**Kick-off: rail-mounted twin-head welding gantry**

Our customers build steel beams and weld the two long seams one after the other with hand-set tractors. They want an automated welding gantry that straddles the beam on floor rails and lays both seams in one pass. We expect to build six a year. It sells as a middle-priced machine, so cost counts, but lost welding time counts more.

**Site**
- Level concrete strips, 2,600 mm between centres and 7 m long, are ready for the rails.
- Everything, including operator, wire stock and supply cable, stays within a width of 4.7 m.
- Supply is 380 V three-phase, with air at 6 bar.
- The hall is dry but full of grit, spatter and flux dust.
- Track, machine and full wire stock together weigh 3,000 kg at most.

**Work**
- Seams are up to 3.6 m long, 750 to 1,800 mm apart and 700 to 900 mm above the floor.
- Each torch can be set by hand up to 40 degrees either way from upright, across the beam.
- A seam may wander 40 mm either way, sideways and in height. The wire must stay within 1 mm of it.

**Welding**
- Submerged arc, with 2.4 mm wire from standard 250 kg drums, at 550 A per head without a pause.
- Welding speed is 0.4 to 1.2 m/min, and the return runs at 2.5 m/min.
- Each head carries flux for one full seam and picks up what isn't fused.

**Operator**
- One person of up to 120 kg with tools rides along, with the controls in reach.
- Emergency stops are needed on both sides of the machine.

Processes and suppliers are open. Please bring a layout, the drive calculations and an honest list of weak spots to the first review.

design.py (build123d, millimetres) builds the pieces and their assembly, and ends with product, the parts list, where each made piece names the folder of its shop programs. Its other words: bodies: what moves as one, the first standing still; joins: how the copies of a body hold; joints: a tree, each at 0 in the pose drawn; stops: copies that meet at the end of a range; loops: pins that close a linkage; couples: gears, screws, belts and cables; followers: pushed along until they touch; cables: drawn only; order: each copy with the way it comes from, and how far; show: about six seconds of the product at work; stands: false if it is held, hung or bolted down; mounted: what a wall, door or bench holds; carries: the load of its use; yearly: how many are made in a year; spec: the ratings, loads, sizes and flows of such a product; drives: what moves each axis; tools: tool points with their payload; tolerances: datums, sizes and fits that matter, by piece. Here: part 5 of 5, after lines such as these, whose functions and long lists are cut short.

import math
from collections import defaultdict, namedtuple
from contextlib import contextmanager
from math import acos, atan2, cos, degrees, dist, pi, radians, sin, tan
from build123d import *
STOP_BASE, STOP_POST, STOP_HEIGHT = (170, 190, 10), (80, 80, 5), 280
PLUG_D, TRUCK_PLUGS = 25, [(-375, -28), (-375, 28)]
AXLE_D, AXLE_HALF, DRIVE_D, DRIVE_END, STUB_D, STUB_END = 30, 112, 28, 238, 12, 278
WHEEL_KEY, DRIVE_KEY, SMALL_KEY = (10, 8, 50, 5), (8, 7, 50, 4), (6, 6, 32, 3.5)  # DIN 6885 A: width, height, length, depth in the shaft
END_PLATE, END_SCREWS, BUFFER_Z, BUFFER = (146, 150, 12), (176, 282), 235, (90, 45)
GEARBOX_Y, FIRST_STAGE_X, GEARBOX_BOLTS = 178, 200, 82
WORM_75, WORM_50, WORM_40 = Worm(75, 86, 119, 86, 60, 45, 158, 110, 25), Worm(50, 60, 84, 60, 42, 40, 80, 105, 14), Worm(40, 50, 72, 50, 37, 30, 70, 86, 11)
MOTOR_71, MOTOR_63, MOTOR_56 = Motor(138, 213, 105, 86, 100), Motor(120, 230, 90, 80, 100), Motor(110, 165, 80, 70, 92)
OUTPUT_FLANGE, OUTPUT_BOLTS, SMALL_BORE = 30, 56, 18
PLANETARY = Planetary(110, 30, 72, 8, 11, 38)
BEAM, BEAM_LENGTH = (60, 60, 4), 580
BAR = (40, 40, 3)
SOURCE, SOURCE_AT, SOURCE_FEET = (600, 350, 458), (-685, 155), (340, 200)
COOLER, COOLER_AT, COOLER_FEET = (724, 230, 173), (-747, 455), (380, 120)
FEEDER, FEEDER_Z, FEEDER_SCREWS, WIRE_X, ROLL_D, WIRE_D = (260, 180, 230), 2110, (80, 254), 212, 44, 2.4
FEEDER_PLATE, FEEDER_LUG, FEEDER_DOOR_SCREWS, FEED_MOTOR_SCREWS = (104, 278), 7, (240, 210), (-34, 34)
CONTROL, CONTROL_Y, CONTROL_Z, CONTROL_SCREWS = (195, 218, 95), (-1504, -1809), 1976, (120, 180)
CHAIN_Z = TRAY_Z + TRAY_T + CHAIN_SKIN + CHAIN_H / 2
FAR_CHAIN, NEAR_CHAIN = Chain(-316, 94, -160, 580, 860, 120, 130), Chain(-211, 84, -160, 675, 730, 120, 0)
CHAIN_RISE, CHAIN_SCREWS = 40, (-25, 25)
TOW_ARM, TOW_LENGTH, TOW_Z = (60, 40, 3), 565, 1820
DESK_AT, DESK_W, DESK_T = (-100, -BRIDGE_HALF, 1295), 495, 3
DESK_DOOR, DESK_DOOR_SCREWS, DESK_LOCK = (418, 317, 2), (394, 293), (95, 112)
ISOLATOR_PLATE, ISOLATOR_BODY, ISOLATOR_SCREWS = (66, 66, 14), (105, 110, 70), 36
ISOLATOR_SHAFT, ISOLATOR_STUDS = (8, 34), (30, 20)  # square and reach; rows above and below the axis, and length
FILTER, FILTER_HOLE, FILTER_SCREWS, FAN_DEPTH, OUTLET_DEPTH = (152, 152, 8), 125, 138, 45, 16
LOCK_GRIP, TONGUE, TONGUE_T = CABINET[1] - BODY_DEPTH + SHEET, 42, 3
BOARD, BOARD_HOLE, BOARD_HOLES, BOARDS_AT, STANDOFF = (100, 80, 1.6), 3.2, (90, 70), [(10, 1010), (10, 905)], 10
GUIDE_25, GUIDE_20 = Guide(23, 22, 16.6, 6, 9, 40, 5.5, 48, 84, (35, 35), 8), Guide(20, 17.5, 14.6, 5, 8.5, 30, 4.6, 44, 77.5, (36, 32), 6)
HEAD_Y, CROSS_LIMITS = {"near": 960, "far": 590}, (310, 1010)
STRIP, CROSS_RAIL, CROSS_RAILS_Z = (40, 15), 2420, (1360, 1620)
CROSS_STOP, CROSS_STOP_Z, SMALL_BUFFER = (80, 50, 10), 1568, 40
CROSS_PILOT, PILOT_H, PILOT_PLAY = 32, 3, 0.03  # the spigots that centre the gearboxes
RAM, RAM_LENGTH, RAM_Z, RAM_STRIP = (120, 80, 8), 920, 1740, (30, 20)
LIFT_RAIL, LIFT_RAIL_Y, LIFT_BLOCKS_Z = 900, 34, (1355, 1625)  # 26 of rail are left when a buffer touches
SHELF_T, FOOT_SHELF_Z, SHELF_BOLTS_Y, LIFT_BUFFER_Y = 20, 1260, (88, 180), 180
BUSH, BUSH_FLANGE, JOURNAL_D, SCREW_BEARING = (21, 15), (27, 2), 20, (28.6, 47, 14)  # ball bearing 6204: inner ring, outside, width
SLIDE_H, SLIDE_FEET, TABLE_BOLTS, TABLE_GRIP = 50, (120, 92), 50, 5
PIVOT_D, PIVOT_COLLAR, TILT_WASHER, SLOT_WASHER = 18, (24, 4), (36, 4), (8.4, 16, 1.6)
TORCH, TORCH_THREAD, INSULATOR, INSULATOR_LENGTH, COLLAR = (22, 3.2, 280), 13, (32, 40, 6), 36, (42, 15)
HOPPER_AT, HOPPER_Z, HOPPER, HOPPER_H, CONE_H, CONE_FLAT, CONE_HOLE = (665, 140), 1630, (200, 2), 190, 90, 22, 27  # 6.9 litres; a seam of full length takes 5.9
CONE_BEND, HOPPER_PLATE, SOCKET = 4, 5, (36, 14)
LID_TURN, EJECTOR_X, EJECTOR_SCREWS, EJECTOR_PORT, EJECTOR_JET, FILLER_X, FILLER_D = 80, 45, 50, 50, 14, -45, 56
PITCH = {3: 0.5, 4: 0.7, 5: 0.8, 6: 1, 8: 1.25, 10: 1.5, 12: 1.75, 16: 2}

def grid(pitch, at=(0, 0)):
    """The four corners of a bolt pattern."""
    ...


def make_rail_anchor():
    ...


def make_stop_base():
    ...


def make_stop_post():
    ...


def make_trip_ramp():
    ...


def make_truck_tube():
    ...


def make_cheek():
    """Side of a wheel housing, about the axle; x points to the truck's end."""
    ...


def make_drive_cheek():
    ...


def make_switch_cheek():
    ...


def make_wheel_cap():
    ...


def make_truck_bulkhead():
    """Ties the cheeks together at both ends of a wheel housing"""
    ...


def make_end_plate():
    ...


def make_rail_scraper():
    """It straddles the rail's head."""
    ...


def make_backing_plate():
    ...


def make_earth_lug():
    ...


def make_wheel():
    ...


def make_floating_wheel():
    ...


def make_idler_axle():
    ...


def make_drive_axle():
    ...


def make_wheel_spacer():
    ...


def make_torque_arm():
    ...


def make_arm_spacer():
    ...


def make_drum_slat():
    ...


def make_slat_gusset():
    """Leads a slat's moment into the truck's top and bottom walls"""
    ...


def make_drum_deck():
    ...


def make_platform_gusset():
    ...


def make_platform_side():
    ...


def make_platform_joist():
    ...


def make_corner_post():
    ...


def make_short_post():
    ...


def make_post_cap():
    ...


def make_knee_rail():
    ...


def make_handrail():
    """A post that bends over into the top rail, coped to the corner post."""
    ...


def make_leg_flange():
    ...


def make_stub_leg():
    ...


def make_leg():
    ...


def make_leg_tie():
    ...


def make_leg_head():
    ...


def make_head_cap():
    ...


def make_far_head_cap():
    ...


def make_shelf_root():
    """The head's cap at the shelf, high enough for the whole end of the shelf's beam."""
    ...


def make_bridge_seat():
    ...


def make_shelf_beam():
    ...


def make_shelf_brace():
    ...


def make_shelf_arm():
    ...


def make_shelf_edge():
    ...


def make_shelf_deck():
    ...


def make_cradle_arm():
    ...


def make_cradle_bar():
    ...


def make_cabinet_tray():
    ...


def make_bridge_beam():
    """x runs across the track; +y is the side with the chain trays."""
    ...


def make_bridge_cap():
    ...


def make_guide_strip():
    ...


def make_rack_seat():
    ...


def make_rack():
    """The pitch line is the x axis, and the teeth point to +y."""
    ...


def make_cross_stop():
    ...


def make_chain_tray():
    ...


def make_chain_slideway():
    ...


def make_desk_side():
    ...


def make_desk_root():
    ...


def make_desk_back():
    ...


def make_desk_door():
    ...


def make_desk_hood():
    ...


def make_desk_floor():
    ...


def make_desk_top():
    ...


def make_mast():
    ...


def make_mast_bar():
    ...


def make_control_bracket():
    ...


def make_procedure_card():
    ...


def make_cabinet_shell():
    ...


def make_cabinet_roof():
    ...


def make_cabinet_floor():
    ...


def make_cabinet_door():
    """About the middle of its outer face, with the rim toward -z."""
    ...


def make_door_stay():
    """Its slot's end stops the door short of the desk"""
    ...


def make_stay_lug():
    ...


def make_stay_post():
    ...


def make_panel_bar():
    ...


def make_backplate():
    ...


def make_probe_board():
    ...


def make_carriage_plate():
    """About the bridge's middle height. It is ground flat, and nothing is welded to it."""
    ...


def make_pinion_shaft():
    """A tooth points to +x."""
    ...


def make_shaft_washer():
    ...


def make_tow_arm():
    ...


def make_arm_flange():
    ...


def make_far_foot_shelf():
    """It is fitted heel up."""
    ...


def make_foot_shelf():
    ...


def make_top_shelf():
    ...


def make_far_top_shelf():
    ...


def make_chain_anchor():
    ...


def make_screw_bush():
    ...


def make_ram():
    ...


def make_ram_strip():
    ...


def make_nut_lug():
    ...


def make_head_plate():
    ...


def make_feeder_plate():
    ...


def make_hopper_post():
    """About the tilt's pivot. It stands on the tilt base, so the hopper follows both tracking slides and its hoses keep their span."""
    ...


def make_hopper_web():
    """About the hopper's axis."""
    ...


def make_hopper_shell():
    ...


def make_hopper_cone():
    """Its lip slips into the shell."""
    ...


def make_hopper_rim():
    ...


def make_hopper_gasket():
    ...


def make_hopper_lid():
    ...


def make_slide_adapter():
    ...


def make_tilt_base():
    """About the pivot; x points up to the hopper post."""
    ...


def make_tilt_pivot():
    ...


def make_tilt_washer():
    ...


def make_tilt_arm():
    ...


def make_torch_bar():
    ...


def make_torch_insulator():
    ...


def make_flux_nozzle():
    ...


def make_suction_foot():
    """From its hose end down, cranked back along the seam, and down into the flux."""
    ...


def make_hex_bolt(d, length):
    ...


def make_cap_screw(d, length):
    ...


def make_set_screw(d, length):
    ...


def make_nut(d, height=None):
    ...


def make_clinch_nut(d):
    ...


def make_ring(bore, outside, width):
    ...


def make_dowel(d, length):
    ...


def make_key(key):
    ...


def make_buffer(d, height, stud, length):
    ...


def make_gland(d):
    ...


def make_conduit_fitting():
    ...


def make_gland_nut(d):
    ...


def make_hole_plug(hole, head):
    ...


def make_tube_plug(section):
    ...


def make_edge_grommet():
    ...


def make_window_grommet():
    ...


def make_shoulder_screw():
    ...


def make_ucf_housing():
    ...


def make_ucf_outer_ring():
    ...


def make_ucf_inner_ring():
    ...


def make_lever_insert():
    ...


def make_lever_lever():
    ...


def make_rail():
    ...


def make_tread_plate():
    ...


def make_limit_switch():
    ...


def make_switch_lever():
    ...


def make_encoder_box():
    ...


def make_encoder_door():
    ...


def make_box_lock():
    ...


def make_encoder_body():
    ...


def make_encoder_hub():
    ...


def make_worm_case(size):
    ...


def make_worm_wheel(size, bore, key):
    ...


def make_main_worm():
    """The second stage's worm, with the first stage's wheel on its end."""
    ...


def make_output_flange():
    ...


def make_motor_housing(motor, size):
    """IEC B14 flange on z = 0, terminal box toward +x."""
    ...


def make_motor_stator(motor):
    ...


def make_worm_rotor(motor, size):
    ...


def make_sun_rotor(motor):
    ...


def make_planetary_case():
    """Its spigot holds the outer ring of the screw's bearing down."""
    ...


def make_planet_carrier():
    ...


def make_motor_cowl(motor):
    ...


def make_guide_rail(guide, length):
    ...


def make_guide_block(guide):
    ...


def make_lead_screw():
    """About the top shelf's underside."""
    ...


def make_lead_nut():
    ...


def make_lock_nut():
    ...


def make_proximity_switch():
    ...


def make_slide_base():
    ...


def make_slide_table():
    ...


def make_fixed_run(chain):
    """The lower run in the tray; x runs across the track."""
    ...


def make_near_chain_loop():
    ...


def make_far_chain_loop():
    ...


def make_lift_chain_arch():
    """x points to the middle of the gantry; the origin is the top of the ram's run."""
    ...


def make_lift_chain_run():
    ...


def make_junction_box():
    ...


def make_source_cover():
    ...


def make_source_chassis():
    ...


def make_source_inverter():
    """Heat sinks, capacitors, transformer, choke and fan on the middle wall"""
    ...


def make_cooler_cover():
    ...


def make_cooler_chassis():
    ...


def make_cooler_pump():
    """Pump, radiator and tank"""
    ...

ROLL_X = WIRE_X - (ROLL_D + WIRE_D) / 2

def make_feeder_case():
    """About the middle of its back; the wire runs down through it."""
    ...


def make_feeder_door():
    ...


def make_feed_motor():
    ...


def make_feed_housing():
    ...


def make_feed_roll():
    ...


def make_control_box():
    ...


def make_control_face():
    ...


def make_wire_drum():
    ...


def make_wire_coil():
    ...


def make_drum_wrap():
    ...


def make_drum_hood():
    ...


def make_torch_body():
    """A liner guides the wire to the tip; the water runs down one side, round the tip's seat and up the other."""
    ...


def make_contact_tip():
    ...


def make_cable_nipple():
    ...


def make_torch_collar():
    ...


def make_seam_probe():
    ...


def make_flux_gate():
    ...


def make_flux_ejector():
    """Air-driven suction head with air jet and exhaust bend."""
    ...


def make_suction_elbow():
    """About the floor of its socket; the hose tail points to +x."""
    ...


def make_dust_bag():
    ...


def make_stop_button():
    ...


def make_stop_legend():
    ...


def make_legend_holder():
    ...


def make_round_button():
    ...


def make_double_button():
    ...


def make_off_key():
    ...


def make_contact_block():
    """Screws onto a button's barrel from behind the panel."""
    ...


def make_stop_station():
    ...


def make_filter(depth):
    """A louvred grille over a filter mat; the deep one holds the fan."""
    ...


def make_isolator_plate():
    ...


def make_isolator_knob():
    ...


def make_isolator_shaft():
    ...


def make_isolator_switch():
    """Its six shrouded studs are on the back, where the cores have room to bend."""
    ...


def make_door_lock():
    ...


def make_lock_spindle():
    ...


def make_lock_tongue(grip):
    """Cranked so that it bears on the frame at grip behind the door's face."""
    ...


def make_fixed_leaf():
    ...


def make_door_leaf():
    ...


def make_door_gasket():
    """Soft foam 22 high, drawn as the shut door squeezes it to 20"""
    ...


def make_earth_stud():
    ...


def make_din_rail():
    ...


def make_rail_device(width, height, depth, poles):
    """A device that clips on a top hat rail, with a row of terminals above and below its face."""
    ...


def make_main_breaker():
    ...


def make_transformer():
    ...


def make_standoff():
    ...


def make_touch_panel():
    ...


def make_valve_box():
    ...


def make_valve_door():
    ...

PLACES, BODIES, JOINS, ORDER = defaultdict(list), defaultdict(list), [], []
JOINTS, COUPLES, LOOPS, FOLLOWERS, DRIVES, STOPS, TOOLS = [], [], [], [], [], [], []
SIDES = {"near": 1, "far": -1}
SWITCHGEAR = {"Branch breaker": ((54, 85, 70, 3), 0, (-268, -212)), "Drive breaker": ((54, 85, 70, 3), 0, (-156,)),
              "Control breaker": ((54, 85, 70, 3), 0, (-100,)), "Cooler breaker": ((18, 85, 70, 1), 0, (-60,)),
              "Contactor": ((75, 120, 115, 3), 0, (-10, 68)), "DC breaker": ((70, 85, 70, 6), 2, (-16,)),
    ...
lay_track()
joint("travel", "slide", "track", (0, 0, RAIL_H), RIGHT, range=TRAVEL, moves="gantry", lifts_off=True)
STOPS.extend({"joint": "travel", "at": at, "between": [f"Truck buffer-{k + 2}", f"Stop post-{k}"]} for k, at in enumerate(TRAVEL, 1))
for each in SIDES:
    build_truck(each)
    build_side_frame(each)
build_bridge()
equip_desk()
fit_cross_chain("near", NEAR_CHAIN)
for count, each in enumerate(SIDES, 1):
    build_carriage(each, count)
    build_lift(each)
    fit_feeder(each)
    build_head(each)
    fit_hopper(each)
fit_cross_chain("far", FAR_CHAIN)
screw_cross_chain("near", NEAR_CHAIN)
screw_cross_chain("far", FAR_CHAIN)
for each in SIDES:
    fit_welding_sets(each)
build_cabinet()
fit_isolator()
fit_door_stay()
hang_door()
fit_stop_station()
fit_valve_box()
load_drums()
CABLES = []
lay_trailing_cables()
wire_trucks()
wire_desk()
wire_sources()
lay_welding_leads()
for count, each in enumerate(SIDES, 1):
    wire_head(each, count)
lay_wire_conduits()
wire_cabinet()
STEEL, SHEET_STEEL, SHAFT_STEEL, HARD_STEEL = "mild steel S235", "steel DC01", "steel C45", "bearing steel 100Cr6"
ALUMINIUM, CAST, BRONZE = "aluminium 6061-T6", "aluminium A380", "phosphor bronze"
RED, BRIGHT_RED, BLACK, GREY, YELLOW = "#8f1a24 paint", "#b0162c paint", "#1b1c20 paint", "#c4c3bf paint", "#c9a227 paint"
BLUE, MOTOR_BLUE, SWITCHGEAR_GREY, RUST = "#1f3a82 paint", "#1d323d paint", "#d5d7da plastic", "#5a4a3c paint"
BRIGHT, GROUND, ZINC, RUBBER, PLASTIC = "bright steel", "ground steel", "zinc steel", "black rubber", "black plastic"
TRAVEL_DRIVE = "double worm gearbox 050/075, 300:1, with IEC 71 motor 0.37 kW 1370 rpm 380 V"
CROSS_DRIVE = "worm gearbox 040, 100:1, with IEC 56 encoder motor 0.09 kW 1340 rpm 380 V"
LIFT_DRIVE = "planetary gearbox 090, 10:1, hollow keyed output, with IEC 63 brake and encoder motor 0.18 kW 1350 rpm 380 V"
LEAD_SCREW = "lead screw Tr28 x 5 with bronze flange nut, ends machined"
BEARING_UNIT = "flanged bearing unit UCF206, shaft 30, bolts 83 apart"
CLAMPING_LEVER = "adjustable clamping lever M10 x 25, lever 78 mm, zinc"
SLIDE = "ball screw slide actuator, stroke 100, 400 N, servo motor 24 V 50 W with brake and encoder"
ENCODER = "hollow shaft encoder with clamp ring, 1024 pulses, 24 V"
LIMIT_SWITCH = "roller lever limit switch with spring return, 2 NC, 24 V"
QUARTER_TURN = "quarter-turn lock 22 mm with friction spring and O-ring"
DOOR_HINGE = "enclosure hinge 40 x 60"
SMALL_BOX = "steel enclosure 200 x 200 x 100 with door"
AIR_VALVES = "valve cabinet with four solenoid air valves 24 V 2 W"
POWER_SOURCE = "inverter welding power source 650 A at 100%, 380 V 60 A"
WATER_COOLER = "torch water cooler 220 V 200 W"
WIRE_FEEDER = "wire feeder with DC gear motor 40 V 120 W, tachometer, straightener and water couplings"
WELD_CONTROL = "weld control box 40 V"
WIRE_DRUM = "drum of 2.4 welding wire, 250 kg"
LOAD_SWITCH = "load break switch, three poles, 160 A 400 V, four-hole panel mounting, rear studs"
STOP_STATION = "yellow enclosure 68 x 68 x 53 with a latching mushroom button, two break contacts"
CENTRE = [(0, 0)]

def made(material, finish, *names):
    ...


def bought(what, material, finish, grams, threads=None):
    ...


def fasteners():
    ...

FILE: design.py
def tapped(d, points, z0, z1, pitch=None):
    return [{"male": False, "d": d, "pitch": pitch or PITCH[d], "from": [x, y, z0], "to": [x, y, z1]} for x, y in points]


def tapped_across(d, points, y0, y1):
    return [{"male": False, "d": d, "pitch": PITCH[d], "from": [x, y0, z], "to": [x, y1, z]} for x, z in points]


def male(d, length, pitch=None):
    return [{"male": True, "d": d, "pitch": pitch or PITCH[d], "from": [0, 0, 0], "to": [0, 0, -length]}]


def block_threads(guide):
    return tapped(guide.screw, grid(guide.bolts), guide.top, guide.top - guide.deep)


def tow_threads(at, way):
    seat = TOW_Z + way * TOW_ARM[1] / 2 - CHAIN_Z
    return tapped_across(6, [(at, z) for z in CHAIN_SCREWS], seat, seat + way * 14)


def copies(name, piece):
    return [place * piece for place in PLACES[name]]


if __name__ == "__main__":
    assembly = Compound(children=[
        *copies("Stop base", make_stop_base()),  # Stop base
        *copies("Stop post", make_stop_post()),  # Stop post
        *copies("Trip ramp", make_trip_ramp()),  # Trip ramp
        *copies("Rail anchor", make_rail_anchor()),  # Rail anchor
        *copies("Truck tube", make_truck_tube()),  # Truck tube
        *copies("Cheek", make_cheek()),  # Cheek
        *copies("Drive cheek", make_drive_cheek()),  # Drive cheek
        *copies("Switch cheek", make_switch_cheek()),  # Switch cheek
        *copies("Wheel cap", make_wheel_cap()),  # Wheel cap
        *copies("Truck bulkhead", make_truck_bulkhead()),  # Truck bulkhead
        *copies("Platform gusset", make_platform_gusset()),  # Platform gusset
        *copies("Platform side", make_platform_side()),  # Platform side
        *copies("Platform joist", make_platform_joist()),  # Platform joist
        *copies("Corner post", make_corner_post()),  # Corner post
        *copies("Short post", make_short_post()),  # Short post
        *copies("Post cap", make_post_cap()),  # Post cap
        *copies("Knee rail", make_knee_rail()),  # Knee rail
        *copies("Handrail", make_handrail()),  # Handrail
        *copies("Chain tray", make_chain_tray()),  # Chain tray
        *copies("Chain slideway", make_chain_slideway()),  # Chain slideway
        *copies("End plate", make_end_plate()),  # End plate
        *copies("Backing plate", make_backing_plate()),  # Backing plate
        *copies("Earth lug", make_earth_lug()),  # Earth lug
        *copies("Torque arm", make_torque_arm()),  # Torque arm
        *copies("Drum slat", make_drum_slat()),  # Drum slat
        *copies("Slat gusset", make_slat_gusset()),  # Slat gusset
        *copies("Drum deck", make_drum_deck()),  # Drum deck
        *copies("Leg flange", make_leg_flange()),  # Leg flange
        *copies("Stub leg", make_stub_leg()),  # Stub leg
        *copies("Leg", make_leg()),  # Leg
        *copies("Leg tie", make_leg_tie()),  # Leg tie
        *copies("Leg head", make_leg_head()),  # Leg head
        *copies("Head cap", make_head_cap()),  # Head cap
        *copies("Far head cap", make_far_head_cap()),  # Far head cap
        *copies("Shelf root", make_shelf_root()),  # Shelf root
        *copies("Bridge seat", make_bridge_seat()),  # Bridge seat
        *copies("Shelf beam", make_shelf_beam()),  # Shelf beam
        *copies("Shelf brace", make_shelf_brace()),  # Shelf brace
        *copies("Shelf arm", make_shelf_arm()),  # Shelf arm
        *copies("Shelf edge", make_shelf_edge()),  # Shelf edge
        *copies("Shelf deck", make_shelf_deck()),  # Shelf deck
        *copies("Cradle arm", make_cradle_arm()),  # Cradle arm
        *copies("Cradle bar", make_cradle_bar()),  # Cradle bar
        *copies("Cabinet tray", make_cabinet_tray()),  # Cabinet tray
        *copies("Bridge beam", make_bridge_beam()),  # Bridge beam
        *copies("Bridge cap", make_bridge_cap()),  # Bridge cap
        *copies("Guide strip", make_guide_strip()),  # Guide strip
        *copies("Rack seat", make_rack_seat()),  # Rack seat
        *copies("Cross stop", make_cross_stop()),  # Cross stop
        *copies("Desk side", make_desk_side()),  # Desk side
        *copies("Desk root", make_desk_root()),  # Desk root
        *copies("Desk back", make_desk_back()),  # Desk back
        *copies("Desk door", make_desk_door()),  # Desk door
        *copies("Desk hood", make_desk_hood()),  # Desk hood
        *copies("Desk floor", make_desk_floor()),  # Desk floor
        *copies("Desk top", make_desk_top()),  # Desk top
        *copies("Mast", make_mast()),  # Mast
        *copies("Mast bar", make_mast_bar()),  # Mast bar
        *copies("Control bracket", make_control_bracket()),  # Control bracket
        *copies("Carriage plate", make_carriage_plate()),  # Carriage plate
        *copies("Tow arm", make_tow_arm()),  # Tow arm
        *copies("Arm flange", make_arm_flange()),  # Arm flange
        *copies("Chain anchor", make_chain_anchor()),  # Chain anchor
        *copies("Foot shelf", make_foot_shelf()),  # Foot shelf
        *copies("Far foot shelf", make_far_foot_shelf()),  # Far foot shelf
        *copies("Top shelf", make_top_shelf()),  # Top shelf
        *copies("Far top shelf", make_far_top_shelf()),  # Far top shelf
        *copies("Ram", make_ram()),  # Ram
        *copies("Ram strip", make_ram_strip()),  # Ram strip
        *copies("Nut lug", make_nut_lug()),  # Nut lug
        *copies("Head plate", make_head_plate()),  # Head plate
        *copies("Feeder plate", make_feeder_plate()),  # Feeder plate
        *copies("Hopper web", make_hopper_web()),  # Hopper web
        *copies("Hopper shell", make_hopper_shell()),  # Hopper shell
        *copies("Hopper post", make_hopper_post()),  # Hopper post
        *copies("Hopper rim", make_hopper_rim()),  # Hopper rim
        *copies("Hopper gasket", make_hopper_gasket()),  # Hopper gasket
        *copies("Hopper lid", make_hopper_lid()),  # Hopper lid
        *copies("Rail scraper", make_rail_scraper()),  # Rail scraper
        *copies("Hopper cone", make_hopper_cone()),  # Hopper cone
        *copies("Wheel", make_wheel()),  # Wheel
        *copies("Floating wheel", make_floating_wheel()),  # Floating wheel
        *copies("Idler axle", make_idler_axle()),  # Idler axle
        *copies("Drive axle", make_drive_axle()),  # Drive axle
        *copies("Rack", make_rack()),  # Rack
        *copies("Pinion shaft", make_pinion_shaft()),  # Pinion shaft
        *copies("Tilt pivot", make_tilt_pivot()),  # Tilt pivot
        *copies("Wheel spacer", make_wheel_spacer()),  # Wheel spacer
        *copies("Arm spacer", make_arm_spacer()),  # Arm spacer
        *copies("Shaft washer", make_shaft_washer()),  # Shaft washer
        *copies("Tilt washer", make_tilt_washer()),  # Tilt washer
        *copies("Cabinet shell", make_cabinet_shell()),  # Cabinet shell
        *copies("Cabinet roof", make_cabinet_roof()),  # Cabinet roof
        *copies("Cabinet floor", make_cabinet_floor()),  # Cabinet floor
        *copies("Cabinet door", make_cabinet_door()),  # Cabinet door
        *copies("Door stay", make_door_stay()),  # Door stay
        *copies("Stay lug", make_stay_lug()),  # Stay lug
        *copies("Stay post", make_stay_post()),  # Stay post
        *copies("Panel bar", make_panel_bar()),  # Panel bar
        *copies("Backplate", make_backplate()),  # Backplate
        *copies("Procedure card", make_procedure_card()),  # Procedure card
        *copies("Probe board", make_probe_board()),  # Probe board
        *copies("Slide adapter", make_slide_adapter()),  # Slide adapter
        *copies("Tilt base", make_tilt_base()),  # Tilt base
        *copies("Tilt arm", make_tilt_arm()),  # Tilt arm
        *copies("Torch bar", make_torch_bar()),  # Torch bar
        *copies("Screw bush", make_screw_bush()),  # Screw bush
        *copies("Torch insulator", make_torch_insulator()),  # Torch insulator
        *copies("Flux nozzle", make_flux_nozzle()),  # Flux nozzle
        *copies("Suction foot", make_suction_foot()),  # Suction foot
        *copies("Bolt M5x10", make_hex_bolt(5, 10)),  # Bolt M5x10
        *copies("Bolt M6x12", make_hex_bolt(6, 12)),  # Bolt M6x12
        *copies("Bolt M8x12", make_hex_bolt(8, 12)),  # Bolt M8x12
        *copies("Bolt M8x16", make_hex_bolt(8, 16)),  # Bolt M8x16
        *copies("Bolt M8x20", make_hex_bolt(8, 20)),  # Bolt M8x20
        *copies("Bolt M10x25", make_hex_bolt(10, 25)),  # Bolt M10x25
        *copies("Bolt M12x40", make_hex_bolt(12, 40)),  # Bolt M12x40
        *copies("Bolt M12x60", make_hex_bolt(12, 60)),  # Bolt M12x60
        *copies("Bolt M16x30", make_hex_bolt(16, 30)),  # Bolt M16x30
        *copies("Bolt M16x45", make_hex_bolt(16, 45)),  # Bolt M16x45
        *copies("Screw M3x6", make_cap_screw(3, 6)),  # Screw M3x6
        *copies("Screw M4x8", make_cap_screw(4, 8)),  # Screw M4x8
        *copies("Screw M4x12", make_cap_screw(4, 12)),  # Screw M4x12
        *copies("Screw M4x16", make_cap_screw(4, 16)),  # Screw M4x16
        *copies("Screw M5x8", make_cap_screw(5, 8)),  # Screw M5x8
        *copies("Screw M5x10", make_cap_screw(5, 10)),  # Screw M5x10
        *copies("Screw M5x12", make_cap_screw(5, 12)),  # Screw M5x12
        *copies("Screw M5x16", make_cap_screw(5, 16)),  # Screw M5x16
        *copies("Screw M5x20", make_cap_screw(5, 20)),  # Screw M5x20
        *copies("Screw M5x22", make_cap_screw(5, 22)),  # Screw M5x22
        *copies("Screw M5x25", make_cap_screw(5, 25)),  # Screw M5x25
        *copies("Screw M5x35", make_cap_screw(5, 35)),  # Screw M5x35
        *copies("Screw M6x8", make_cap_screw(6, 8)),  # Screw M6x8
        *copies("Screw M6x10", make_cap_screw(6, 10)),  # Screw M6x10
        *copies("Screw M6x12", make_cap_screw(6, 12)),  # Screw M6x12
        *copies("Screw M6x16", make_cap_screw(6, 16)),  # Screw M6x16
        *copies("Screw M6x22", make_cap_screw(6, 22)),  # Screw M6x22
        *copies("Screw M6x25", make_cap_screw(6, 25)),  # Screw M6x25
        *copies("Screw M6x30", make_cap_screw(6, 30)),  # Screw M6x30
        *copies("Screw M8x22", make_cap_screw(8, 22)),  # Screw M8x22
        *copies("Screw M8x25", make_cap_screw(8, 25)),  # Screw M8x25
        *copies("Screw M8x30", make_cap_screw(8, 30)),  # Screw M8x30
        *copies("Screw M8x45", make_cap_screw(8, 45)),  # Screw M8x45
        *copies("Set screw M6x10", make_set_screw(6, 10)),  # Set screw M6x10
        *copies("Nut M12", make_nut(12)),  # Nut M12
        *copies("Nut M16", make_nut(16)),  # Nut M16
        *copies("Nut M5", make_nut(5)),  # Nut M5
        *copies("Nut M6", make_nut(6)),  # Nut M6
        *copies("Nut M8", make_nut(8)),  # Nut M8
        *copies("Dowel 10x24", make_dowel(10, 24)),  # Dowel 10x24
        *copies("Dowel 6x12", make_dowel(6, 12)),  # Dowel 6x12
        *copies("Dowel 6x30", make_dowel(6, 30)),  # Dowel 6x30
        *copies("Rail", make_rail()),  # Rail
        *copies("Tread plate", make_tread_plate()),  # Tread plate
        *copies("Bearing housing", make_ucf_housing()),  # Bearing housing
        *copies("Bearing outer ring", make_ucf_outer_ring()),  # Bearing outer ring
        *copies("Bearing inner ring", make_ucf_inner_ring()),  # Bearing inner ring
        *copies("Wheel key", make_key(WHEEL_KEY)),  # Wheel key
        *copies("Drive key", make_key(DRIVE_KEY)),  # Drive key
        *copies("Small key", make_key(SMALL_KEY)),  # Small key
        *copies("Truck buffer", make_buffer(*BUFFER, 12, 12)),  # Truck buffer
        *copies("Axis buffer", make_buffer(SMALL_BUFFER, SMALL_BUFFER, 8, 10)),  # Axis buffer
        *copies("Hole plug", make_hole_plug(PLUG_D, 42)),  # Hole plug
        *copies("Filler plug", make_hole_plug(FILLER_D, 66)),  # Filler plug
        *copies("Limit switch", make_limit_switch()),  # Limit switch
        *copies("Switch lever", make_switch_lever()),  # Switch lever
        *copies("Main gear case", make_worm_case(WORM_75)),  # Main gear case
        *copies("Main worm wheel", make_worm_wheel(WORM_75, DRIVE_D, DRIVE_KEY)),  # Main worm wheel
        *copies("Main worm", make_main_worm()),  # Main worm
        *copies("First gear case", make_worm_case(WORM_50)),  # First gear case
        *copies("Travel motor housing", make_motor_housing(MOTOR_71, WORM_50)),  # Travel motor housing
        *copies("Travel motor cowl", make_motor_cowl(MOTOR_71)),  # Travel motor cowl
        *copies("Travel motor stator", make_motor_stator(MOTOR_71)),  # Travel motor stator
        *copies("Travel motor rotor", make_worm_rotor(MOTOR_71, WORM_50)),  # Travel motor rotor
        *copies("Encoder box", make_encoder_box()),  # Encoder box
        *copies("Encoder box door", make_encoder_door()),  # Encoder box door
        *copies("Encoder box lock", make_box_lock()),  # Encoder box lock
        *copies("Encoder", make_encoder_body()),  # Encoder
        *copies("Encoder hub", make_encoder_hub()),  # Encoder hub
        *copies("Cross rail", make_guide_rail(GUIDE_25, CROSS_RAIL)),  # Cross rail
        *copies("Cross block", make_guide_block(GUIDE_25)),  # Cross block
        *copies("Lift rail", make_guide_rail(GUIDE_20, LIFT_RAIL)),  # Lift rail
        *copies("Lift block", make_guide_block(GUIDE_20)),  # Lift block
        *copies("Cross gear flange", make_output_flange()),  # Cross gear flange
        *copies("Cross gear case", make_worm_case(WORM_40)),  # Cross gear case
        *copies("Cross worm wheel", make_worm_wheel(WORM_40, SMALL_BORE, SMALL_KEY)),  # Cross worm wheel
        *copies("Cross motor housing", make_motor_housing(MOTOR_56, WORM_40)),  # Cross motor housing
        *copies("Cross motor cowl", make_motor_cowl(MOTOR_56)),  # Cross motor cowl
        *copies("Cross motor stator", make_motor_stator(MOTOR_56)),  # Cross motor stator
        *copies("Cross motor rotor", make_worm_rotor(MOTOR_56, WORM_40)),  # Cross motor rotor
        *copies("Lift gear case", make_planetary_case()),  # Lift gear case
        *copies("Lift planet carrier", make_planet_carrier()),  # Lift planet carrier
        *copies("Lift motor housing", make_motor_housing(MOTOR_63, PLANETARY)),  # Lift motor housing
        *copies("Lift motor cowl", make_motor_cowl(MOTOR_63)),  # Lift motor cowl
        *copies("Lift motor stator", make_motor_stator(MOTOR_63)),  # Lift motor stator
        *copies("Lift motor rotor", make_sun_rotor(MOTOR_63)),  # Lift motor rotor
        *copies("Lead screw", make_lead_screw()),  # Lead screw
        *copies("Lead nut", make_lead_nut()),  # Lead nut
        *copies("Screw bearing", make_ring(SCREW_BEARING[0] + 0.1, *SCREW_BEARING[1:])),  # Screw bearing
        *copies("Screw bearing ring", make_ring(JOURNAL_D, *SCREW_BEARING[::2])),  # Screw bearing ring
        *copies("Lock nut", make_lock_nut()),  # Lock nut
        *copies("Proximity switch", make_proximity_switch()),  # Proximity switch
        *copies("Clinch nut M4", make_clinch_nut(4)),  # Clinch nut M4
        *copies("Clinch nut M5", make_clinch_nut(5)),  # Clinch nut M5

        *copies("Washer M8", make_ring(*SLOT_WASHER)),  # Washer M8
        *copies("Shoulder screw", make_shoulder_screw()),  # Shoulder screw
        *copies("Wave washer", make_ring(8.4, 16, 0.5)),  # Wave washer
        *copies("Switch nut", make_nut(12, 6)),  # Switch nut
        *copies("Bar plug", make_tube_plug(BAR)),  # Bar plug
        *copies("Beam plug", make_tube_plug(BEAM)),  # Beam plug
        *copies("Arm plug", make_tube_plug(TOW_ARM)),  # Arm plug
        *copies("Post plug", make_tube_plug(STOP_POST)),  # Post plug
        *copies("Ram plug", make_tube_plug(RAM)),  # Ram plug
        *copies("Edge grommet", make_edge_grommet()),  # Edge grommet
        *copies("Window grommet", make_window_grommet()),  # Window grommet
        *copies("Junction box", make_junction_box()),  # Junction box
        *copies("Slide base", make_slide_base()),  # Slide base
        *copies("Slide table", make_slide_table()),  # Slide table
        *copies("Lever stud", make_lever_insert()),  # Lever stud
        *copies("Clamping lever", make_lever_lever()),  # Clamping lever
        *copies("Torch body", make_torch_body()),  # Torch body
        *copies("Contact tip", make_contact_tip()),  # Contact tip
        *copies("Cable nipple", make_cable_nipple()),  # Cable nipple
        *copies("Seam probe", make_seam_probe()),  # Seam probe
        *copies("Flux gate", make_flux_gate()),  # Flux gate
        *copies("Hopper socket", make_ring(CONE_HOLE, *SOCKET)),  # Hopper socket
        *copies("Torch collar", make_torch_collar()),  # Torch collar
        *copies("Flux ejector", make_flux_ejector()),  # Flux ejector
        *copies("Suction elbow", make_suction_elbow()),  # Suction elbow
        *copies("Dust bag", make_dust_bag()),  # Dust bag
        *copies("Feeder case", make_feeder_case()),  # Feeder case
        *copies("Feeder door", make_feeder_door()),  # Feeder door
        *copies("Feed housing", make_feed_housing()),  # Feed housing
        *copies("Feed motor", make_feed_motor()),  # Feed motor
        *copies("Feed roll", make_feed_roll()),  # Feed roll
        *copies("Near chain run", make_fixed_run(NEAR_CHAIN)),  # Near chain run
        *copies("Near chain loop", make_near_chain_loop()),  # Near chain loop
        *copies("Far chain run", make_fixed_run(FAR_CHAIN)),  # Far chain run
        *copies("Far chain loop", make_far_chain_loop()),  # Far chain loop
        *copies("Lift chain arch", make_lift_chain_arch()),  # Lift chain arch
        *copies("Lift chain run", make_lift_chain_run()),  # Lift chain run
        *copies("Source chassis", make_source_chassis()),  # Source chassis
        *copies("Source cover", make_source_cover()),  # Source cover
        *copies("Source inverter", make_source_inverter()),  # Source inverter
        *copies("Cooler chassis", make_cooler_chassis()),  # Cooler chassis
        *copies("Cooler cover", make_cooler_cover()),  # Cooler cover
        *copies("Cooler pump", make_cooler_pump()),  # Cooler pump
        *copies("Control box", make_control_box()),  # Control box
        *copies("Control face", make_control_face()),  # Control face
        *copies("Wire drum", make_wire_drum()),  # Wire drum
        *copies("Wire coil", make_wire_coil()),  # Wire coil
        *copies("Drum wrap", make_drum_wrap()),  # Drum wrap
        *copies("Drum hood", make_drum_hood()),  # Drum hood
        *copies("Gland M50", make_gland(50)),  # Gland M50
        *copies("Conduit gland M50", make_conduit_fitting()),  # Conduit gland M50
        *copies("Gland nut M50", make_gland_nut(50)),  # Gland nut M50
        *copies("Gland M40", make_gland(40)),  # Gland M40
        *copies("Gland nut M40", make_gland_nut(40)),  # Gland nut M40
        *copies("Gland M20", make_gland(20)),  # Gland M20
        *copies("Gland nut M20", make_gland_nut(20)),  # Gland nut M20
        *copies("Touch panel", make_touch_panel()),  # Touch panel
        *copies("Stop button", make_stop_button()),  # Stop button
        *copies("Stop legend", make_stop_legend()),  # Stop legend
        *copies("Stop station", make_stop_station()),  # Stop station
        *copies("Station button", make_stop_button()),  # Station button
        *copies("Legend holder", make_legend_holder()),  # Legend holder
        *copies("Fault lamp", make_round_button()),  # Fault lamp
        *copies("Reset button", make_round_button()),  # Reset button
        *copies("Start button", make_double_button()),  # Start button
        *copies("Off key", make_off_key()),  # Off key
        *copies("Contact block", make_contact_block()),  # Contact block
        *copies("Isolator plate", make_isolator_plate()),  # Isolator plate
        *copies("Isolator knob", make_isolator_knob()),  # Isolator knob
        *copies("Isolator switch", make_isolator_switch()),  # Isolator switch
        *copies("Isolator shaft", make_isolator_shaft()),  # Isolator shaft
        *copies("Filter fan", make_filter(FAN_DEPTH)),  # Filter fan
        *copies("Outlet filter", make_filter(OUTLET_DEPTH)),  # Outlet filter
        *copies("Door lock", make_door_lock()),  # Door lock
        *copies("Lock spindle", make_lock_spindle()),  # Lock spindle
        *copies("Lock ring", make_gland_nut(22)),  # Lock ring
        *copies("Door tongue", make_lock_tongue(LOCK_GRIP)),  # Door tongue
        *copies("Desk tongue", make_lock_tongue(DESK_T + DESK_DOOR[2])),  # Desk tongue
        *copies("Fixed leaf", make_fixed_leaf()),  # Fixed leaf
        *copies("Door leaf", make_door_leaf()),  # Door leaf
        *copies("Door gasket", make_door_gasket()),  # Door gasket
        *copies("Earth stud", make_earth_stud()),  # Earth stud
        *copies("Top hat rail", make_din_rail()),  # Top hat rail
        *copies("Main breaker", make_main_breaker()),  # Main breaker
        *copies("Transformer", make_transformer()),  # Transformer
        *copies("Branch breaker", make_rail_device(*SWITCHGEAR["Branch breaker"][0])),  # Branch breaker
        *copies("Drive breaker", make_rail_device(*SWITCHGEAR["Drive breaker"][0])),  # Drive breaker
        *copies("Control breaker", make_rail_device(*SWITCHGEAR["Control breaker"][0])),  # Control breaker
        *copies("Cooler breaker", make_rail_device(*SWITCHGEAR["Cooler breaker"][0])),  # Cooler breaker
        *copies("DC breaker", make_rail_device(*SWITCHGEAR["DC breaker"][0])),  # DC breaker
        *copies("Contactor", make_rail_device(*SWITCHGEAR["Contactor"][0])),  # Contactor
        *copies("Safety relay", make_rail_device(*SWITCHGEAR["Safety relay"][0])),  # Safety relay
        *copies("Power supply", make_rail_device(*SWITCHGEAR["Power supply"][0])),  # Power supply
        *copies("Converter", make_rail_device(*SWITCHGEAR["Converter"][0])),  # Converter
        *copies("PLC", make_rail_device(*SWITCHGEAR["PLC"][0])),  # PLC
        *copies("Servo driver", make_rail_device(*SWITCHGEAR["Servo driver"][0])),  # Servo driver
        *copies("Terminal row", make_rail_device(*SWITCHGEAR["Terminal row"][0])),  # Terminal row
        *copies("Signal terminals", make_rail_device(*SWITCHGEAR["Signal terminals"][0])),  # Signal terminals
        *copies("Weld interface", make_rail_device(*SWITCHGEAR["Weld interface"][0])),  # Weld interface
        *copies("Earth bar", make_rail_device(*SWITCHGEAR["Earth bar"][0])),  # Earth bar
        *copies("Standoff", make_standoff()),  # Standoff
        *copies("Valve box", make_valve_box()),  # Valve box
        *copies("Valve box door", make_valve_door()),  # Valve box door
        *copies("Valve box lock", make_box_lock()),  # Valve box lock
    ])


def both(**moves):
    """The same move on both heads."""
    return {f"{side} {name.replace('_', ' ')}": value for side in SIDES for name, value in moves.items()}


product = {
    "name": "Twin-head rail welding gantry",
    "yearly": 6,
    "pieces": {
        **made(STEEL, YELLOW, "Stop base", "Stop post", "Trip ramp"),
        **made(STEEL, RED, "Truck tube", "Cheek", "Drive cheek", "Switch cheek", "Wheel cap", "Truck bulkhead", "Platform gusset", "Platform side", "Platform joist",
               "Corner post", "Short post", "Post cap", "Knee rail", "Handrail", "Chain tray", "Chain slideway"),
        **made(STEEL, BLACK, "End plate", "Backing plate", "Earth lug", "Torque arm", "Drum slat", "Drum deck", "Leg flange", "Stub leg", "Leg", "Leg tie",
               "Leg head", "Head cap", "Shelf root", "Bridge seat", "Shelf beam", "Shelf brace", "Shelf arm", "Shelf edge", "Shelf deck", "Cradle arm", "Cradle bar",
               "Cabinet tray", "Bridge beam", "Bridge cap", "Guide strip", "Rack seat", "Cross stop", "Desk side", "Desk root", "Desk back", "Desk door",
               "Desk hood", "Desk floor", "Desk top", "Mast", "Mast bar", "Control bracket", "Carriage plate", "Tow arm", "Chain anchor", "Foot shelf", "Top shelf",
               "Far top shelf", "Ram", "Nut lug", "Head plate", "Feeder plate", "Hopper web", "Hopper shell", "Hopper lid", "Rail scraper",
               "Slat gusset", "Far head cap", "Arm flange", "Far foot shelf", "Ram strip", "Hopper post", "Hopper rim"),
        **made(STEEL, RUST, "Rail anchor"),
        **made("rubber EPDM", RUBBER, "Hopper gasket"),
        **made(SHEET_STEEL, BLACK, "Hopper cone"),
        **made(SHAFT_STEEL, BRIGHT, "Wheel", "Floating wheel", "Idler axle", "Drive axle", "Rack", "Pinion shaft", "Tilt pivot"),
        **made(STEEL, ZINC, "Wheel spacer", "Arm spacer", "Shaft washer", "Tilt washer", "Door stay"),
        **made(SHEET_STEEL, GREY, "Cabinet shell", "Cabinet roof", "Cabinet floor", "Cabinet door"),
        **made(STEEL, GREY, "Panel bar", "Stay lug", "Stay post"),
        **made(SHEET_STEEL, "#e8641b paint", "Backplate"),
        **made("PP", "#e6d9bd plastic", "Procedure card"),
        **made("FR4", "green plastic", "Probe board"),
        **made(ALUMINIUM, "aluminium", "Slide adapter", "Tilt base", "Tilt arm", "Torch bar"),
        **made(BRONZE, "bronze", "Screw bush"),
        **made("phenolic laminate", "#6b4423 plastic", "Torch insulator"),
        **made("stainless steel 304", "stainless steel", "Flux nozzle", "Suction foot"),
        "Rail": bought("crane rail DIN 536 A55, 6 m", STEEL, RUST, 190800),
        "Tread plate": bought("steel tread plate 4 mm, cut to 545 x 545", STEEL, "#a9abad paint", 9900),
        "Bearing housing": bought(BEARING_UNIT, "cast iron", "#4d5054 paint", 790),
        "Bearing outer ring": bought(BEARING_UNIT, HARD_STEEL, BRIGHT, 170),
        "Bearing inner ring": bought(BEARING_UNIT, HARD_STEEL, BRIGHT, 140),
        "Wheel key": bought("parallel key DIN6885 A 10 x 8 x 50, steel C45", SHAFT_STEEL, BRIGHT, 30),
        "Drive key": bought("parallel key DIN6885 A 8 x 7 x 50, steel C45", SHAFT_STEEL, BRIGHT, 21),
        "Small key": bought("parallel key DIN6885 A 6 x 6 x 32, steel C45", SHAFT_STEEL, BRIGHT, 9),
        "Truck buffer": bought("rubber stop buffer 90 x 45 M12", "rubber NR", RUBBER, 450, male(12, 12)),
        "Axis buffer": bought("rubber stop buffer 40 x 40 M8", "rubber NR", RUBBER, 70, male(8, 10)),
        "Hole plug": bought("grip plug for a 25 hole", "rubber EPDM", RUBBER, 35),
        "Filler plug": bought("grip plug for a 56 hole", "rubber EPDM", RUBBER, 55),
        "Limit switch": bought(LIMIT_SWITCH, "zinc", "#c9905c paint", 160),
        "Switch lever": bought(LIMIT_SWITCH, STEEL, ZINC, 40),
        "Main gear case": bought(TRAVEL_DRIVE, CAST, BLUE, 5200, [t for z in (-1, 1) for t in tapped(8, grid(GEARBOX_BOLTS), z * WORM_75.face, z * (WORM_75.face - 15))]),
        "Main worm wheel": bought(TRAVEL_DRIVE, BRONZE, "bronze", 2800),
        "Main worm": bought(TRAVEL_DRIVE, HARD_STEEL, BRIGHT, 2400),
        "First gear case": bought(TRAVEL_DRIVE, CAST, BLUE, 2100),
        "Travel motor housing": bought(TRAVEL_DRIVE, CAST, MOTOR_BLUE, 1700),
        "Travel motor cowl": bought(TRAVEL_DRIVE, SHEET_STEEL, MOTOR_BLUE, 200),
        "Travel motor stator": bought(TRAVEL_DRIVE, "copper", "copper", 2700),
        "Travel motor rotor": bought(TRAVEL_DRIVE, SHAFT_STEEL, BRIGHT, 1700),
        "Encoder box": bought(SMALL_BOX, SHEET_STEEL, GREY, 1100),
        "Encoder box door": bought(SMALL_BOX, SHEET_STEEL, GREY, 500),
        "Encoder box lock": bought(SMALL_BOX, "PA6", PLASTIC, 20),
        "Encoder": bought(ENCODER, CAST, "aluminium", 260),
        "Encoder hub": bought(ENCODER, SHAFT_STEEL, BRIGHT, 60),
        "Cross rail": bought("profile rail 25, 2420 long", HARD_STEEL, GROUND, 7770),
        "Cross block": bought("profile rail carriage 25, standard, 26.5 kN", HARD_STEEL, GROUND, 510, block_threads(GUIDE_25)),
        "Lift rail": bought("profile rail 20, 900 long", HARD_STEEL, GROUND, 1990),
        "Lift block": bought("profile rail carriage 20, standard, 17.8 kN", HARD_STEEL, GROUND, 300, block_threads(GUIDE_20)),
        "Cross gear flange": bought(CROSS_DRIVE, CAST, BLUE, 250, tapped(6, grid(OUTPUT_BOLTS), 0, 12)),
        "Cross gear case": bought(CROSS_DRIVE, CAST, BLUE, 1400),
        "Cross worm wheel": bought(CROSS_DRIVE, BRONZE, "bronze", 600),
        "Cross motor housing": bought(CROSS_DRIVE, CAST, MOTOR_BLUE, 950),
        "Cross motor cowl": bought(CROSS_DRIVE, SHEET_STEEL, MOTOR_BLUE, 130),
        "Cross motor stator": bought(CROSS_DRIVE, "copper", "copper", 1300),
        "Cross motor rotor": bought(CROSS_DRIVE, SHAFT_STEEL, BRIGHT, 850),
        "Lift gear case": bought(LIFT_DRIVE, CAST, BLACK, 1500, tapped(6, grid(OUTPUT_BOLTS), 0, 12)),
        "Lift planet carrier": bought(LIFT_DRIVE, SHAFT_STEEL, BRIGHT, 750),
        "Lift motor housing": bought(LIFT_DRIVE, CAST, BLACK, 2200),
        "Lift motor cowl": bought(LIFT_DRIVE, SHEET_STEEL, BLACK, 160),
        "Lift motor stator": bought(LIFT_DRIVE, "copper", "copper", 2000),
        "Lift motor rotor": bought(LIFT_DRIVE, SHAFT_STEEL, BRIGHT, 1300),
        "Lead screw": bought(LEAD_SCREW, SHAFT_STEEL, BRIGHT, 2600, [{"male": True, "d": JOURNAL_D, "pitch": 1, "from": [0, 0, SHELF_T - PILOT_H - 2], "to": [0, 0, SHELF_T + 12]}]),
        "Lead nut": bought(LEAD_SCREW, BRONZE, "bronze", 540),
        "Screw bearing": {"bought": "BEARING 6204"},
        "Screw bearing ring": {"bought": "BEARING 6204"},
        "Lock nut": bought("self-locking slotted round nut M20 x 1", SHAFT_STEEL, BRIGHT, 20, tapped(JOURNAL_D, CENTRE, 0, 6, 1)),
        "Proximity switch": bought("inductive proximity switch M12 x 1, 8 mm, 24 V", "brass C360", "chrome", 30, male(12, 55, 1)),
        "Clinch nut M4": {"bought": "CLINCH M4"},
        "Clinch nut M5": {"bought": "CLINCH M5"},
        "Washer M8": {"bought": "ISO7089 M8"},
        "Wave washer": {"bought": "DIN137 M8"},
        "Shoulder screw": bought("shoulder screw 8 x 3.2, M6", STEEL, ZINC, 9, male(6, 9)),
        "Switch nut": {"bought": "ISO4035 M12x1"},
        "Bar plug": bought("ribbed end plug for tube 40 x 40", "TPE", PLASTIC, 9),
        "Beam plug": bought("ribbed end plug for tube 60 x 60", "TPE", PLASTIC, 17),
        "Arm plug": bought("ribbed end plug for tube 60 x 40", "TPE", PLASTIC, 12),
        "Post plug": bought("ribbed end plug for tube 80 x 80", "TPE", PLASTIC, 28),
        "Ram plug": bought("ribbed end plug for tube 120 x 80", "TPE", PLASTIC, 40),
        "Edge grommet": bought("edge grommet for an 80 hole", "rubber EPDM", RUBBER, 14),
        "Window grommet": bought("edge grommet strip for 3 mm sheet, 705 long", "rubber EPDM", RUBBER, 35),
        "Junction box": bought("terminal box 130 x 120 x 70 with keyed sockets", CAST, BLACK, 900, tapped(5, [(-45, 0), (45, 0)], 0, 8)),
        "Slide base": bought(SLIDE, ALUMINIUM, BLACK, 2600),
        "Slide table": bought(SLIDE, SHAFT_STEEL, GROUND, 700, tapped(6, grid(TABLE_BOLTS), SLIDE_H, SLIDE_H - 9)),
        "Lever stud": bought(CLAMPING_LEVER, STEEL, "blackened steel", 39.9, male(10, 25)),
        "Clamping lever": bought(CLAMPING_LEVER, "zinc", "orange paint", 101),
        "Torch body": bought("water-cooled machine torch 22 x 280 with liner for 2.4 wire, 650 A at 100%", "copper", "copper", 900,
                             tapped(10, CENTRE, 0, TORCH_THREAD) + tapped(10, CENTRE, TORCH[2], TORCH[2] - TORCH_THREAD)),
        "Contact tip": bought("contact tip M10 for 2.4 wire", "copper", "copper", 60, male(10, -12)),
        "Cable nipple": bought("torch cable nipple M10, 650 A", "brass C360", "brass", 65, male(10, 12)),
        "Seam probe": bought("seam tracking touch probe, four contacts, 0.2 mm, 24 V", ALUMINIUM, "yellow paint", 220),
        "Flux gate": bought("air-operated flux valve 25, M27 x 1.5, spring return", "brass C360", "brass", 380, male(CONE_HOLE, -12, 1.5)),
        "Hopper socket": bought("weld boss M27 x 1.5", STEEL, BLACK, 50, tapped(CONE_HOLE, CENTRE, 0, SOCKET[1], 1.5)),
        "Torch collar": bought("slit clamp collar 22 x 42 x 15 with its screw", "stainless steel 304", "stainless steel", 115),
        "Flux ejector": bought("air-driven flux recovery head with exhaust bend, 6 bar, 300 l/min", CAST, BLACK, 650),
        "Suction elbow": bought("elbow fitting 90 degrees, slit clamp socket 32 with its screw, tail 32", "stainless steel 304", "stainless steel", 120),
        "Dust bag": bought("dust bag 170 x 530 with clip", "fabric", "#e6d9bd plastic", 150),
        "Feeder case": bought(WIRE_FEEDER, SHEET_STEEL, BLACK, 5500, [t for k in (-1, 1) for t in tapped_across(4, grid(FEEDER_DOOR_SCREWS, (FEEDER[0] / 2, 0)), 82 * k, 72 * k)]),
        "Feeder door": bought(WIRE_FEEDER, SHEET_STEEL, BRIGHT_RED, 900),
        "Feed housing": bought(WIRE_FEEDER, CAST, "aluminium", 700),
        "Feed motor": bought(WIRE_FEEDER, STEEL, ZINC, 3200, tapped_across(5, [(ROLL_X, z) for z in FEED_MOTOR_SCREWS], 26, 38)),
        "Feed roll": bought(WIRE_FEEDER, HARD_STEEL, BRIGHT, 250),
        "Near chain run": bought("energy chain 84 x 50, R120", "PA6-GF30", PLASTIC, 1200),
        "Near chain loop": bought("energy chain 84 x 50, R120", "PA6-GF30", PLASTIC, 3000, tow_threads(-HEAD_Y["near"], -1)),
        "Far chain run": bought("energy chain 94 x 50, R120", "PA6-GF30", PLASTIC, 1100),
        "Far chain loop": bought("energy chain 94 x 50, R120", "PA6-GF30", PLASTIC, 1500, tow_threads(HEAD_Y["far"], 1)),
        "Lift chain arch": bought("energy chain 50 x 34, R70", "PA6-GF30", PLASTIC, 350),
        "Lift chain run": bought("energy chain 50 x 34, R70", "PA6-GF30", PLASTIC, 400),
        "Source chassis": bought(POWER_SOURCE, SHEET_STEEL, "#2a2b30 paint", 20000, tapped(8, grid(SOURCE_FEET), 0, 14)),
        "Source cover": bought(POWER_SOURCE, SHEET_STEEL, BRIGHT_RED, 8000),
        "Source inverter": bought(POWER_SOURCE, ALUMINIUM, "aluminium", 47000),
        "Cooler chassis": bought(WATER_COOLER, SHEET_STEEL, "#2a2b30 paint", 5000, tapped(8, grid(COOLER_FEET), 0, 14)),
        "Cooler cover": bought(WATER_COOLER, SHEET_STEEL, BRIGHT_RED, 4000),
        "Cooler pump": bought(WATER_COOLER, ALUMINIUM, "aluminium", 14000),
        "Control box": bought(WELD_CONTROL, SHEET_STEEL, BRIGHT_RED, 3200, tapped(5, grid(CONTROL_SCREWS), 0, 9)),
        "Control face": bought(WELD_CONTROL, SHEET_STEEL, BLACK, 900),
        "Wire drum": bought(WIRE_DRUM, "card", "#8a6a52 paint", 8000),
        "Wire coil": bought(WIRE_DRUM, STEEL, "copper", 250000),
        "Drum wrap": bought(WIRE_DRUM, "LDPE", "#9c9aa0 plastic", 1500),
        "Drum hood": bought("pay-off hood for a 520 drum, with clamp ring", "PETG", "#7d8797 plastic", 1500),
        "Gland M50": bought("cable gland M50 x 1.5, for cables of 27 to 35", "PA6", "grey plastic", 95, male(50, 10, 1.5)),
        "Conduit gland M50": bought("gland M50 x 1.5 for corrugated conduit NW36", "PA6", "grey plastic", 60, male(50, 10, 1.5)),
        "Gland nut M50": bought("gland lock nut M50 x 1.5", "PA6", "grey plastic", 11, tapped(50, CENTRE, 0, 5, 1.5)),
        "Gland M40": bought("cable gland M40 x 1.5", "PA6", "grey plastic", 60, male(40, 10, 1.5)),
        "Gland nut M40": bought("gland lock nut M40 x 1.5", "PA6", "grey plastic", 8, tapped(40, CENTRE, 0, 5, 1.5)),
        "Gland M20": bought("cable gland M20 x 1.5", "PA6", "grey plastic", 12, male(20, 10, 1.5)),
        "Gland nut M20": bought("gland lock nut M20 x 1.5", "PA6", "grey plastic", 2, tapped(20, CENTRE, 0, 5, 1.5)),
        "Touch panel": bought("operator touch panel 10 inch, 24 V 12 W", "PC-ABS", "#3c4654 plastic", 1200),
        "Stop button": bought("emergency stop head 22 mm, 40 mm mushroom, twist release", "PA6", "red plastic", 40, male(22, 16, 1.5)),
        "Stop legend": bought("emergency stop legend disc 60", "ABS", "yellow plastic", 4),
        "Stop station": bought(STOP_STATION, "PC", "yellow plastic", 150),
        "Station button": bought(STOP_STATION, "PA6", "red plastic", 40),
        "Legend holder": bought("legend holder 30 x 52", "ABS", PLASTIC, 3),
        "Fault lamp": bought("pilot lamp head 22 mm, red, 24 V", "PC", "red plastic", 20, male(22, 16, 1.5)),
        "Reset button": bought("push button head 22 mm, blue", "PC", "#2f62b0 plastic", 20, male(22, 16, 1.5)),
        "Start button": bought("double push button head 22 mm", "PC", "#1f8a5a plastic", 25, male(22, 16, 1.5)),
        "Off key": bought("double push button head 22 mm", "PC", "red plastic", 4),
        "Contact block": bought("contact block with collar for 22 mm heads, two poles, 24 V", "PA6", PLASTIC, 45, tapped(22, CENTRE, 0, 16, 1.5)),
        "Isolator plate": bought("isolator front plate 66 x 66", "PA6", "#e3c23a plastic", 30),
        "Isolator knob": bought("isolator handle for a square shaft of 8, lockable", "PA6", "red plastic", 50),
        "Isolator switch": bought(LOAD_SWITCH, "PA6", "grey plastic", 700, tapped(4, grid(ISOLATOR_SCREWS), 0, 10)),
        "Isolator shaft": bought(LOAD_SWITCH, STEEL, ZINC, 70, tapped(4, CENTRE, ISOLATOR_SHAFT[1], ISOLATOR_SHAFT[1] - 10)),
        "Filter fan": bought("filter fan 24 V 8 W, 65 m3/h, cut-out 125", "ABS V0", SWITCHGEAR_GREY, 450),
        "Outlet filter": bought("outlet filter, cut-out 125", "ABS V0", SWITCHGEAR_GREY, 180),
        "Door lock": bought(QUARTER_TURN, "zinc", BLACK, 55, male(22, 18, 1.5)),
        "Lock spindle": bought(QUARTER_TURN, "zinc", BLACK, 25, tapped(6, CENTRE, 0.3 - TONGUE_T - LOCK_GRIP, 9 - LOCK_GRIP)),
        "Lock ring": bought("thin nut M22 x 1.5 for a quarter-turn lock", "zinc", ZINC, 8, tapped(22, CENTRE, 0, 5, 1.5)),
        "Door tongue": bought("straight tongue for a quarter-turn lock, grip 24", STEEL, ZINC, 20),
        "Desk tongue": bought("cranked tongue for a quarter-turn lock, grip 5", STEEL, ZINC, 27),
        "Fixed leaf": bought(DOOR_HINGE, STEEL, BLACK, 40),
        "Door leaf": bought(DOOR_HINGE, STEEL, BLACK, 30),
        "Door gasket": bought("self-adhesive soft foam gasket 16 x 22", "foam", RUBBER, 130),
        "Earth stud": bought("weld stud M6 x 10, coppered", STEEL, "copper", 3, male(6, -10)),
        "Top hat rail": bought("top hat rail EN 60715 35 x 7.5, 640 long", SHEET_STEEL, ZINC, 220),
        "Main breaker": bought("moulded case circuit breaker, three poles, 160 A 400 V, set to 130 A", "PA6", SWITCHGEAR_GREY, 1600),
        "Transformer": bought("control transformer 380/220 V 630 VA", STEEL, "#3f4a44 paint", 7200),
        "Branch breaker": bought("circuit breaker, three poles, 80 A 400 V, rail clip", "PA6", SWITCHGEAR_GREY, 380),
        "Drive breaker": bought("circuit breaker, three poles, 16 A 400 V, rail clip", "PA6", SWITCHGEAR_GREY, 350),
        "Control breaker": bought("circuit breaker, three poles, 6 A 400 V, rail clip", "PA6", SWITCHGEAR_GREY, 350),
        "Cooler breaker": bought("circuit breaker, one pole, 3 A 230 V, slow, rail clip", "PA6", SWITCHGEAR_GREY, 120),
        "DC breaker": bought("circuit breaker, six channels, 2 x 4 A and 4 x 6 A 24 V, rail clip", "PA6", SWITCHGEAR_GREY, 250),
        "Contactor": bought("contactor, three poles, 140 A AC-1, coil 24 V, rail clip", "PA6", "#55595e plastic", 1400),
        "Safety relay": bought("two-channel safety relay 24 V, six contacts of 8 A, rail clip", "PA6", "yellow plastic", 300),
        "Power supply": bought("three-phase power supply, 24 V 40 A, rail clip", ALUMINIUM, "aluminium", 2400),
        "Converter": bought("vector frequency converter 380 V 0.75 kW 2.6 A, rail clip", "PC-ABS", "#30363d plastic", 1100),
        "PLC": bought("PLC 24 V, 36 inputs, 24 outputs, two analogue outputs, two counters, drive bus, rail clip", "PC-ABS", "#55595e plastic", 750),
        "Servo driver": bought("servo driver 24 V 6 A with brake output, rail clip", "PC-ABS", "#2f62b0 plastic", 250),
        "Weld interface": bought("isolating interface 24 V, six relays and two analogue channels, rail clip", "PA6", "#55595e plastic", 220),
        "Terminal row": bought("row of 42 terminal blocks, 6 of 25 mm2 and 36 of 2.5 mm2, rail clip", "PA6", SWITCHGEAR_GREY, 600),
        "Signal terminals": bought("row of 50 three-tier terminal blocks, 150 of 1.5 mm2, rail clip", "PA6", SWITCHGEAR_GREY, 600),
        "Earth bar": bought("row of 16 earth terminals, rail clip", "PA6", "#5da23a plastic", 400),
        "Standoff": bought("hexagon standoff M3 x 10, male and female", "brass C360", "brass", 2, male(3, 6) + tapped(3, CENTRE, STANDOFF, STANDOFF - 6)),
        "Valve box": bought(AIR_VALVES, SHEET_STEEL, GREY, 4200),
        "Valve box door": bought(AIR_VALVES, SHEET_STEEL, GREY, 1200),
        "Valve box lock": bought(AIR_VALVES, "PA6", PLASTIC, 20),
        **fasteners(),
    },
    "bodies": dict(BODIES),
    "joins": JOINS,  # screws on trucks, drives and heads also get thread-locker
    "joints": JOINTS,
    "stops": STOPS,
    "couples": COUPLES,
    "loops": LOOPS,
    "followers": FOLLOWERS,
    "drives": DRIVES,  # the peaks are the torque limits set in the converters and servo drivers
    "tools": TOOLS,
    # Dowel holes are reamed through both pieces, once these are aligned and screwed together
    "tolerances": {"together": [["Bridge seat", "Bridge seat"], *[["Carriage plate", shelf] for shelf in ("Top shelf", "Foot shelf", "Far top shelf", "Far foot shelf")]]},
    # Supply rails
    #   380 V, three phases, 125 A: trailing cable H07BN4-F 4G35 (90 C), isolator, main breaker; then two contactors in series,
    #     80 A for each source, whose mains cable has cores of 16 mm2 (90 C), and 16 A for the converters
    #   380 V 6 A: control breaker, ahead of the contactors; transformer and power supply
    #   220 V 3 A: transformer and cooler breaker; the two coolers, on spare cores of their sources' mains cables
    #   24 V 40 A: power supply and DC breaker; 4 A for PLC, panel, probe boards, weld interface, sensors, valves and fan; 4 A for the safety relay and contactor coils;
    #     6 A for each slide, through an 8 A contact of its own in the safety relay
    #   40 V 10 A and the arc's 650 A: each welding source; its control box, feeder and torch, with a welding lead and a work lead of 185 mm2
    #   earth: the trailing cable's core, the earth bar; backplate, shell and door studs, the lug on the near truck, and a core in each motor and mains cable
    # Loads and inputs
    #   travel motors, 1.1 A: converters 1, 2 (2.6 A); near from the cabinet's floor, far through the desk and the beam; axle encoders beside them, to the PLC's counters
    #   cross motors, 0.4 A, and lift motors, 0.65 A, with encoders: converters 3 to 6; power and signal trunks through the cross chains to the junction boxes
    #   lift brakes: the relays of converters 5, 6, in the power trunks; two limit switches on each cross axis and lift: PLC inputs, in the signal trunks
    #   tracking slides, 3 A, 4.9 A at the peak with their brakes, and encoders: servo drivers 1 to 4 (6 A); trunks, then the lift chains
    #     a head that lands on the work pushes its height slide back at 600 N, and the probe or the following error stops the lift
    #   seam probes: probe boards, then PLC inputs; lift chains and signal trunks
    #   feed motors, 3 A, with tachometers: the sources' feeder outputs; control cables through the cross chains and over the rams
    #   welding sources: weld start and wire speed from the PLC, arc established and fault to it; weld interface and a control cable to each source
    #     travel starts once both arcs burn; whatever stops the travel drops weld start, and a lost arc stops the travel
    #   travel limit switches: one contact to a PLC input, the other in the safety relay's loop, bridged while reset is held to home or back off;
    #     far through the beam, near from the cabinet's floor
    #   air valves: PLC outputs, cable to the valve box
    #   stop buttons on door, desk and far side frame: two channels of the safety relay, which drops both contactors and the slides' 24 V
    "cables": CABLES,
    "order": ORDER,
    "stands": False,
    "mounted": [copy for copy in BODIES["track"] if copy.startswith(("Rail", "Stop base", "Trip ramp"))],
    "carries": [{"on": ["Tread plate-1"], "newtons": 1500}],
    "show": [
        {"move": {"near cross": 530, "far cross": 160}, "seconds": 1.2},
        {"move": both(lift=-460, height_tracking=-30), "seconds": 1.2},
        {"move": {"travel": 1300, **both(wire_feed=1440, side_tracking=30, height_tracking=10)}, "seconds": 3, "steady": True},
        {"move": both(lift=0, side_tracking=0, height_tracking=0), "seconds": 1},
        {"move": {"travel": 0, **both(cross=0)}, "seconds": 1.4},
    ],
    "spec": {"grams": 2480000, "volts": 380},  # estimate: the empty gantry 1550 kg, two full drums 520 kg, the track 410 kg
}
